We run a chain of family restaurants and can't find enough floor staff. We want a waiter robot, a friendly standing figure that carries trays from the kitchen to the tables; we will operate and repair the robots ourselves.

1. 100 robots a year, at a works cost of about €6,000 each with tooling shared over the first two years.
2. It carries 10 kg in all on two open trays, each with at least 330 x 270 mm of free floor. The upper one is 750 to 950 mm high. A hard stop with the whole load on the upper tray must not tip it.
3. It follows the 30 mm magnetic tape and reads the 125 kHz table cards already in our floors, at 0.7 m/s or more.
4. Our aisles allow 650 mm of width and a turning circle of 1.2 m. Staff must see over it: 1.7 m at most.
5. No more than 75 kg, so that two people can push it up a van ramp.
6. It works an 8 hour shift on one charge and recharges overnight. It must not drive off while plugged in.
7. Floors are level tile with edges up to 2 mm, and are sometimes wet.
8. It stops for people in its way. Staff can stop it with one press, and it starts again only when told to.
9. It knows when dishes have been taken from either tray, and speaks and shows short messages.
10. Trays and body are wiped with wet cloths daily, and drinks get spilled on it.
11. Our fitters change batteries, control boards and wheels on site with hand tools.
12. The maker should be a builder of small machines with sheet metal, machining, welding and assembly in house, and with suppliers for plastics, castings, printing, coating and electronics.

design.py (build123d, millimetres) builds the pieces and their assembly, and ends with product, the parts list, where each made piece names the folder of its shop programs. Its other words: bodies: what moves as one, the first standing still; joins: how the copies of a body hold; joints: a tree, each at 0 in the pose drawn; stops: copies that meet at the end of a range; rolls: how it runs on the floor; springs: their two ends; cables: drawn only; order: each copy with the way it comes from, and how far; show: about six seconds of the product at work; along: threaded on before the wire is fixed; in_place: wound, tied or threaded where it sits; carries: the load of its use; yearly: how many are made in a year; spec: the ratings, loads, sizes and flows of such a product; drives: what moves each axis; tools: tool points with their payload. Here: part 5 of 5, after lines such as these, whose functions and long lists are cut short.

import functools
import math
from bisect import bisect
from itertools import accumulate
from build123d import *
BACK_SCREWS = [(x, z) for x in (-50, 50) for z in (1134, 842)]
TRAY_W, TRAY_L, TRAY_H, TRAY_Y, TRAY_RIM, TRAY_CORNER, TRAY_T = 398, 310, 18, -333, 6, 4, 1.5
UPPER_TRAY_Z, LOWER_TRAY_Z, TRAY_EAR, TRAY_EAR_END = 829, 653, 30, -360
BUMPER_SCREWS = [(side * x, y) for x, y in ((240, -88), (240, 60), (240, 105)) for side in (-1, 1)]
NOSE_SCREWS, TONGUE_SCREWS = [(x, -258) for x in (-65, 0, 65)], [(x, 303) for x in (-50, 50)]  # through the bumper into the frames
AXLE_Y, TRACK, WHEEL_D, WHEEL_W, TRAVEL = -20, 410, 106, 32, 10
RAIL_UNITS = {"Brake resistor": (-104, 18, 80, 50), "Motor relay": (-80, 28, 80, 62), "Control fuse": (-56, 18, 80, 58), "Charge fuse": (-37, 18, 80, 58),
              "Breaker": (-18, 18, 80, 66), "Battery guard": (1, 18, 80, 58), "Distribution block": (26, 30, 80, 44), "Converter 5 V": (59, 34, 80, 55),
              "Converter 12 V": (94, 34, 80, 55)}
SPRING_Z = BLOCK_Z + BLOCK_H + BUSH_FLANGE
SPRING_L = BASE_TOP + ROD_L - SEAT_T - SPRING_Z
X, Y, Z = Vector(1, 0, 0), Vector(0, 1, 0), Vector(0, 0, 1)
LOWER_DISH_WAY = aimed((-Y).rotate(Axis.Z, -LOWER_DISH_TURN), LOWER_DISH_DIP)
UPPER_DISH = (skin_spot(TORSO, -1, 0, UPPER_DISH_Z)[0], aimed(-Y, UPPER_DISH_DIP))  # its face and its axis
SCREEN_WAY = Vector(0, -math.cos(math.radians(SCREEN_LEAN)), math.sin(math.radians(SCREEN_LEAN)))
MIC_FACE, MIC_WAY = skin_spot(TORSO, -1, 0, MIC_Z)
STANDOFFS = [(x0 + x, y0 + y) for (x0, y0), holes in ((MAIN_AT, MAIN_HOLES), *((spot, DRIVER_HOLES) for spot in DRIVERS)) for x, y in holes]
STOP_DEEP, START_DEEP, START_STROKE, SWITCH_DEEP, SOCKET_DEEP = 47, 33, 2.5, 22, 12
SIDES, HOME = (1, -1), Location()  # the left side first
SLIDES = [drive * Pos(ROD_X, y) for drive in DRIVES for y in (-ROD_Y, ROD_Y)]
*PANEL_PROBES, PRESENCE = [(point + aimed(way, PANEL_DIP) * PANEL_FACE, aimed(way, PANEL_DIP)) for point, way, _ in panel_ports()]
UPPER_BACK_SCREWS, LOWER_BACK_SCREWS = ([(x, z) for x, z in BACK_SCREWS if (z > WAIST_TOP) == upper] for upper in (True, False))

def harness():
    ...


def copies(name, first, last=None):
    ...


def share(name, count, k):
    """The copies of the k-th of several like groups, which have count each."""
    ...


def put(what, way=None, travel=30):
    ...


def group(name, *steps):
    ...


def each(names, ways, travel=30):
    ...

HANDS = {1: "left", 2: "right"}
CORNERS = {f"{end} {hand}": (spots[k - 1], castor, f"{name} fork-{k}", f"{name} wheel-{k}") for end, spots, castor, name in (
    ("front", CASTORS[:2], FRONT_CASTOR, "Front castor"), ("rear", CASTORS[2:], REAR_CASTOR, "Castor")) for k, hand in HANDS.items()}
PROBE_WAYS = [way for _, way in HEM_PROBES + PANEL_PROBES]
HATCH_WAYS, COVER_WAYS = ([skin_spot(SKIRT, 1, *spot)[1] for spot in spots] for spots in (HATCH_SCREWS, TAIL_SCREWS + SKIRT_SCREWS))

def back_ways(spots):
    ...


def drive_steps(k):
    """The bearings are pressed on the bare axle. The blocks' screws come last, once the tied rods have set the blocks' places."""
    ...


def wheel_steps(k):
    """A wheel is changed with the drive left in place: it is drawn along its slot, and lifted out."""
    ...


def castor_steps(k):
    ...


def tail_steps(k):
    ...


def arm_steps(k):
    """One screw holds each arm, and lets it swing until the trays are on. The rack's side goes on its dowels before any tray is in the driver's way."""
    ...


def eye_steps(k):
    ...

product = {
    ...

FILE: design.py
    "springs": [{"copy": f"Wheel spring-{n + 1}", "from": [f"{HANDS[n // 2 + 1]} carriage", list((slide * Pos(0, 0, SPRING_Z)).position)],
                 "to": ["chassis", list((slide * Pos(0, 0, SPRING_Z + SPRING_L)).position)]} for n, slide in enumerate(SLIDES)],
    # Rated torque: 25 W at 150 rpm, of which the spur gearhead passes 81%
    "drives": [{"joint": f"{hand} wheel", "by": [f"Gearmotor-{k}", f"Gearmotor shaft-{k}"], "rated": 1.3, "peak": 3.3, "speed": 900} for k, hand in HANDS.items()],
    "rolls": {"along": [0, -1, 0], "wheels": [*[[f"{hand} wheel", f"Tyre-{k}"] for k, hand in HANDS.items()],
                                              *[[f"{corner} castor", wheel] for corner, (*_, wheel) in CORNERS.items()]]},
    "tools": [{"on": "Upper tray-1", "at": [0, TRAY_Y, UPPER_TRAY_Z + TRAY_T], "payload_kg": 10}],
    "carries": [{"on": ["Upper tray-1", "Lower tray-1"], "newtons": 100}],
    # 24 V, 10 A: two 12 V batteries linked by flexible leads and a covered 23 A fuse, 4 mm2 leads, breaker, power switch, battery guard,
    # distribution block. Neither pole is tied to the chassis: the green lead under a rail screw only bleeds static, through 1 Mohm.
    # From the breaker to the block the plus line is 1.5 mm2. The guard is fed and measures through a minus lead of its own from the block.
    # The charge socket feeds in behind the breaker through a 6 A fuse. The charger's plug ties the socket's third contact to minus,
    # which shuts off the relay's transistor and tells the controller.
    # 24 V drives, 6.4 A peak: distribution block, a 1 mm2 pair, motor relay, one DRV8871 driver (3.2 A limit) and a 1 mm2 pair to each gearmotor.
    # 24 V control, 1 A: the two-pole control fuse stands on the rail, one pole behind the block and one behind the relay's output.
    # All thin wires to the buttons and to the main board begin at its outlets.
    # Relay coil: from the fuse through the stop button's first NC contact, and the start button or the relay's own second contact, to a
    # transistor on the main board. So the relay holds itself, and after any stop only the start button brings it back. When it drops, it takes
    # both drivers off the batteries and lays the brake resistor across them, so that the motors brake through the drivers' diodes.
    # A knock on trays, shells or bumper trips the main board's shock sensor, which shuts off that transistor without the controller.
    # Against something soft on a dry floor the motors stall before the tyres slip; the controller sees that in the encoders, and drops the relay.
    # On a wet floor the tyres slip first, and the encoders don't show it.
    # The stop button's second NC contact enables the gates in the drivers' four inputs, and the controller reads it.
    # The relay's cable also brings the batteries' and the drives' voltage to the controller, which so knows the charge and a welded contact.
    # 12 V, 2.5 A: converter to the touch screen, which serves camera, microphone and both speakers, and talks to the main board.
    # 5 V, 3 A: converter to the main board, which feeds and reads both encoders and the two eye boards, and on its biased RS-485 bus
    # the guide sensor, card reader, infrared bar, both dish sensors and the chains of hem and panel probes.
    # Each power plug fits one socket only: Micro-Fit for the relay's cable, a 3.81 terminal plug for 5 V, XT30 and VH on the drivers.
    # The eye boards are alike and chained, so the second one's outlet stays free.
    "cables": harness(),
    "order": [
        group("front frame", put("Front frame-1"), put(copies("Nose spacer", 1, len(NOSE_SCREWS)), -Z)),
        put("Base plate-1"), put("@front frame", -Y, 100), put("Rear frame-1", Y, 200), put(copies("Frame screw", 1, 8), -Z), *castor_steps(1), *castor_steps(2),
        group("cradle", put("Sensor cradle-1"), put(["Guide sensor-1", "Card reader-1"], -Z), put(copies("Sensor screw", 1, 4), Z)),
        put("@cradle", -Z, 90), put(copies("Cradle screw", 1, 2), -Y),
        put("Bumper-1", -Z, 60), put([*copies("Bumper screw", 1, len(BUMPER_SCREWS)), *copies("Nose screw", 1, 3), *copies("Tongue screw", 1, 2)], -Z),
        put(copies("Guide rod", 1, 4), Z), put(copies("Rod washer", 1, 4), -Z), put(copies("Rod screw", 1, 4), -Z), put(copies("Buffer ring", 1, 4), Z, 155),
        *drive_steps(1), *drive_steps(2),
        put("Battery tray-1", Z), put(copies("Battery post", 1, 2), Z), put(copies("Clamp screw", 1, 2), -Z), *tail_steps(1), *tail_steps(2),
        put(copies("Deck post", 1, 4), Z), put(copies("Post screw", 1, 4), -Z),
        group("lower deck", put("Lower deck-1"), put(copies("Standoff", 1, len(STANDOFFS)), -Z), put(copies("Grommet", 1, 2), Z),
              put(["Main board-1", *copies("Motor driver", 1, 2)], Z), put(copies("Board screw", 1, len(STANDOFFS)), Z)),
        put("@lower deck", Z), put(copies("Deck post", 5, 8), Z),
        group("upper deck", put("Upper deck-1"), put(copies("Grommet", 3, 4), Z), put("Rail-1", Z), put(copies("Rail screw", 1, 2), Z),
              put(copies("Rail nut", 1, 2), -Z), put([f"{name}-1" for name in RAIL_UNITS], Z)),
        put("@upper deck", Z), *wheel_steps(1), *wheel_steps(2),
        group("mast", put("Mast foot-1"), *[step for n in range(1, 5) for step in (put(f"Mast column-{n}", Z), put(f"Column pin-{n}", Y))],
              put("Waist plate-1", Z, 400), put("Shoulder plate-1", Z), put("Neck tube-1", Z), put("Neck flange-1", Z)),
        put("@mast", Z), put(copies("Mast washer", 1, 4), Z), put(copies("Mast nut", 1, 4), Z),
        group("back lug", put("Back lug-1"), *each(copies("Cover insert", 3, 4), COVER_WAYS[2:])),
        put("@back lug", Z), put(copies("Lug washer", 1, 2), Z), put(copies("Lug screw", 1, 2), Z),
        group("waist", put("Waist front-1"), put("Infrared window-1", -Y), put("Waist back-1", Y), *each(copies("Waist lug", 1, 2), (-X, X)), put("Infrared shelf-1", Y),
              put("Waist cleat-1", -Y), *each(copies("Back insert", 3, 4), back_ways(LOWER_BACK_SCREWS)), put("Infrared bar-1", Y),
              put(copies("Infrared screw", 1, 2), -Z), put("Dish sensor-2", -LOWER_DISH_WAY), {"put": ["Waist gasket-1"], "in_place": "wound"}),
        put("@waist", Z, 600), put(copies("Waist washer", 1, 4), Z), put(copies("Waist screw", 1, 4), Z),
        # The lower front's four screws are reached from behind, with the robot standing
        group("lower front", put("Skirt front-1"), put(["Plinth front-1", "Front panel-1"], -Y, 60),
              *each(("Left front leg-1", "Right front leg-1"), (-X, X)), put(copies("Leg insert", 1, 2), Y),
              put(["Left probe strap-1", "Right probe strap-1", "Sensor carrier-1"], Y),
              *each(copies("Plinth seam strip", 1, 2), (-X, X)), *each(copies("Skirt seam strip", 1, 2), (-X, X)),
              *each(copies("Ultrasonic probe", 1, 9), [-way for way in PROBE_WAYS]), put("Presence sensor-1", -PRESENCE[1])),
        put("@lower front", -Y, 320), {"put": copies("Leg washer", 1, 2), "path": [[0, 25, 0], [0, 0, 80], [0, 450, 0]]}, put(copies("Leg screw", 1, 2), Y),
        put(copies("Strip washer", 1, 2), -Z), put(copies("Strip screw", 1, 2), -Z),
        group("screen", put("Screen housing-1"), put("Touch screen-1", -SCREEN_WAY, 60), put(copies("Screen screw", 1, 4), -SCREEN_WAY)),
        group("chest", put("Torso front-1"), put("Chest yoke-1", Y, 140), put("Microphone-1", -MIC_WAY, 10),
              put("Dish holder-1", Y), put("Dish sensor-1", -UPPER_DISH[1]),
              *each(copies("Torso seam strip", 1, 2), (-X, X)), put("@screen", -Y), put(copies("Chest screw", 1, 4), Y, 40)),
        group("back yoke", put("Back yoke-1"), *each(copies("Back insert", 1, 2), back_ways(UPPER_BACK_SCREWS))),
        put("@chest", Z, 500), put("@back yoke", Y, 60), put(copies("Yoke washer", 1, 4), Z), put(copies("Yoke screw", 1, 4), Z),
        *arm_steps(1), *arm_steps(2),
        group("upper tray", put("Upper tray-1"), put(copies("Tray cleat", 1, 4), -Z)),
        {"put": ["Lower tray-1"], "path": [[0, 0, -TRAY_H], [0, -330, 0]]}, put(copies("Tray screw", 1, 4), -Z),
        {"put": ["@upper tray"], "path": [[0, -80, 0], [0, 0, 90]]}, *[put(share("Cleat screw", 2, k), -X * side) for k, side in zip(HANDS, SIDES)],
        put([name for k in HANDS for n, name in enumerate(share("Root screw", 4, k)) if n != 1], Z, 100),
        put("Collar-1", Z, 220), put(copies("Collar screw", 1, 2), Z, 90), put("Neck sleeve-1", Z, 130),
        group("head bracket", put("Head bracket-1"), *[step for k, side in zip(HANDS, SIDES) for step in (
            put(f"Speaker-{k}", -X * side), put(share("Speaker screw", 4, k), -X * side))]),
        put("@head bracket", Z), put(copies("Neck screw", 1, 2), Z),
        group("face", put("Head front-1"), put("Face frame-1", Y, 150), put("Visor-1", -Y), *eye_steps(1), *eye_steps(2), put("Camera-1", Y),
              *each(("Ear shell A-1", "Ear shell B-2"), (X, -X), 40)),
        group("nape", put("Head back-1"), *each(("Ear shell B-1", "Ear shell A-2"), (X, -X), 40)),
        put("@face", -Y, 80), put("@nape", Y, 80),
        *[step for k, side in zip(HANDS, SIDES) for step in (put(share("Ear screw", 2, k), X * side), put(f"Ear cap-{k}", X * side, 20))],
        # Both back covers and the batteries go in last, and so come out first
        group("pod", put("Switch pod-1"), put(["Stop button body-1", "Stop button head-1"], Y), put("Stop button nut-1", -Y),
              put("Stop button contacts-1", -Y), put(["Start button body-1", "Start button-1"], Y, 40), put("Start button nut-1", -Y, 40),
              put("Power switch-1", Y)),
        group("back", put("Torso back-1"), put("@pod", Y, 50)),

        put("@back", Y, 180), *each(copies("Back washer", 1, 4), back_ways(BACK_SCREWS)), *each(copies("Back screw", 1, 4), back_ways(BACK_SCREWS)),
        *[{"put": [name], "path": [[0, 0, 70], [0, 250, 0]]} for name in copies("Battery", 1, 2)],
        put(copies("Cable lug", 1, 4), Z), put(copies("Terminal screw", 1, 4), Z), put(copies("Terminal boot", 1, 4), Z),
        group("clamp", put("Battery clamp-1"), put("Battery pad-1", -Z), put("Battery fuse-1", Z), put(copies("Fuse screw", 1, 2), Z)),
        {"put": ["@clamp"], "path": [[0, 0, 25], [0, 220, 0]]}, put(copies("Clamp screw", 3, 4), Z),
        group("lower back", put("Skirt back-1"), put("Plinth back-1", Y, 60), put(["Socket strap-1", "Hatch frame-1"], -Y),
              *each(copies("Hatch insert", 1, 4), HATCH_WAYS), put("Charge socket-1", -Y), put("Charge socket nut-1", Y)),
        put("@lower back", Y, 360), *each(copies("Cover washer", 1, 4), COVER_WAYS), *each(copies("Cover screw", 1, 4), COVER_WAYS),
        put("Hatch-1", Y), *each(copies("Hatch screw", 1, 4), HATCH_WAYS),
        put("Dish cover-1", Z),
    ],
    "show": [
        {"move": {"start": START_STROKE}, "seconds": 0.2},
        {"move": {"start": 0}, "seconds": 0.2},
        {"light": True, "seconds": 0.5},
        {"move": {"roll": 900}, "seconds": 2.5},
        {"move": {"left suspension": TRAVEL, "right suspension": TRAVEL}, "seconds": 0.4},
        {"move": {"left suspension": 0, "right suspension": 0}, "seconds": 0.4},
        {"move": {f"{corner} swivel": 180 for corner in CORNERS}, "seconds": 0.8},
        {"move": {"roll": 0}, "seconds": 2},
    ],
    "spec": {"size": [None, None, 1500], "grams": 58000, "volts": 24, "watts": 45, "run_hours": 8},
}
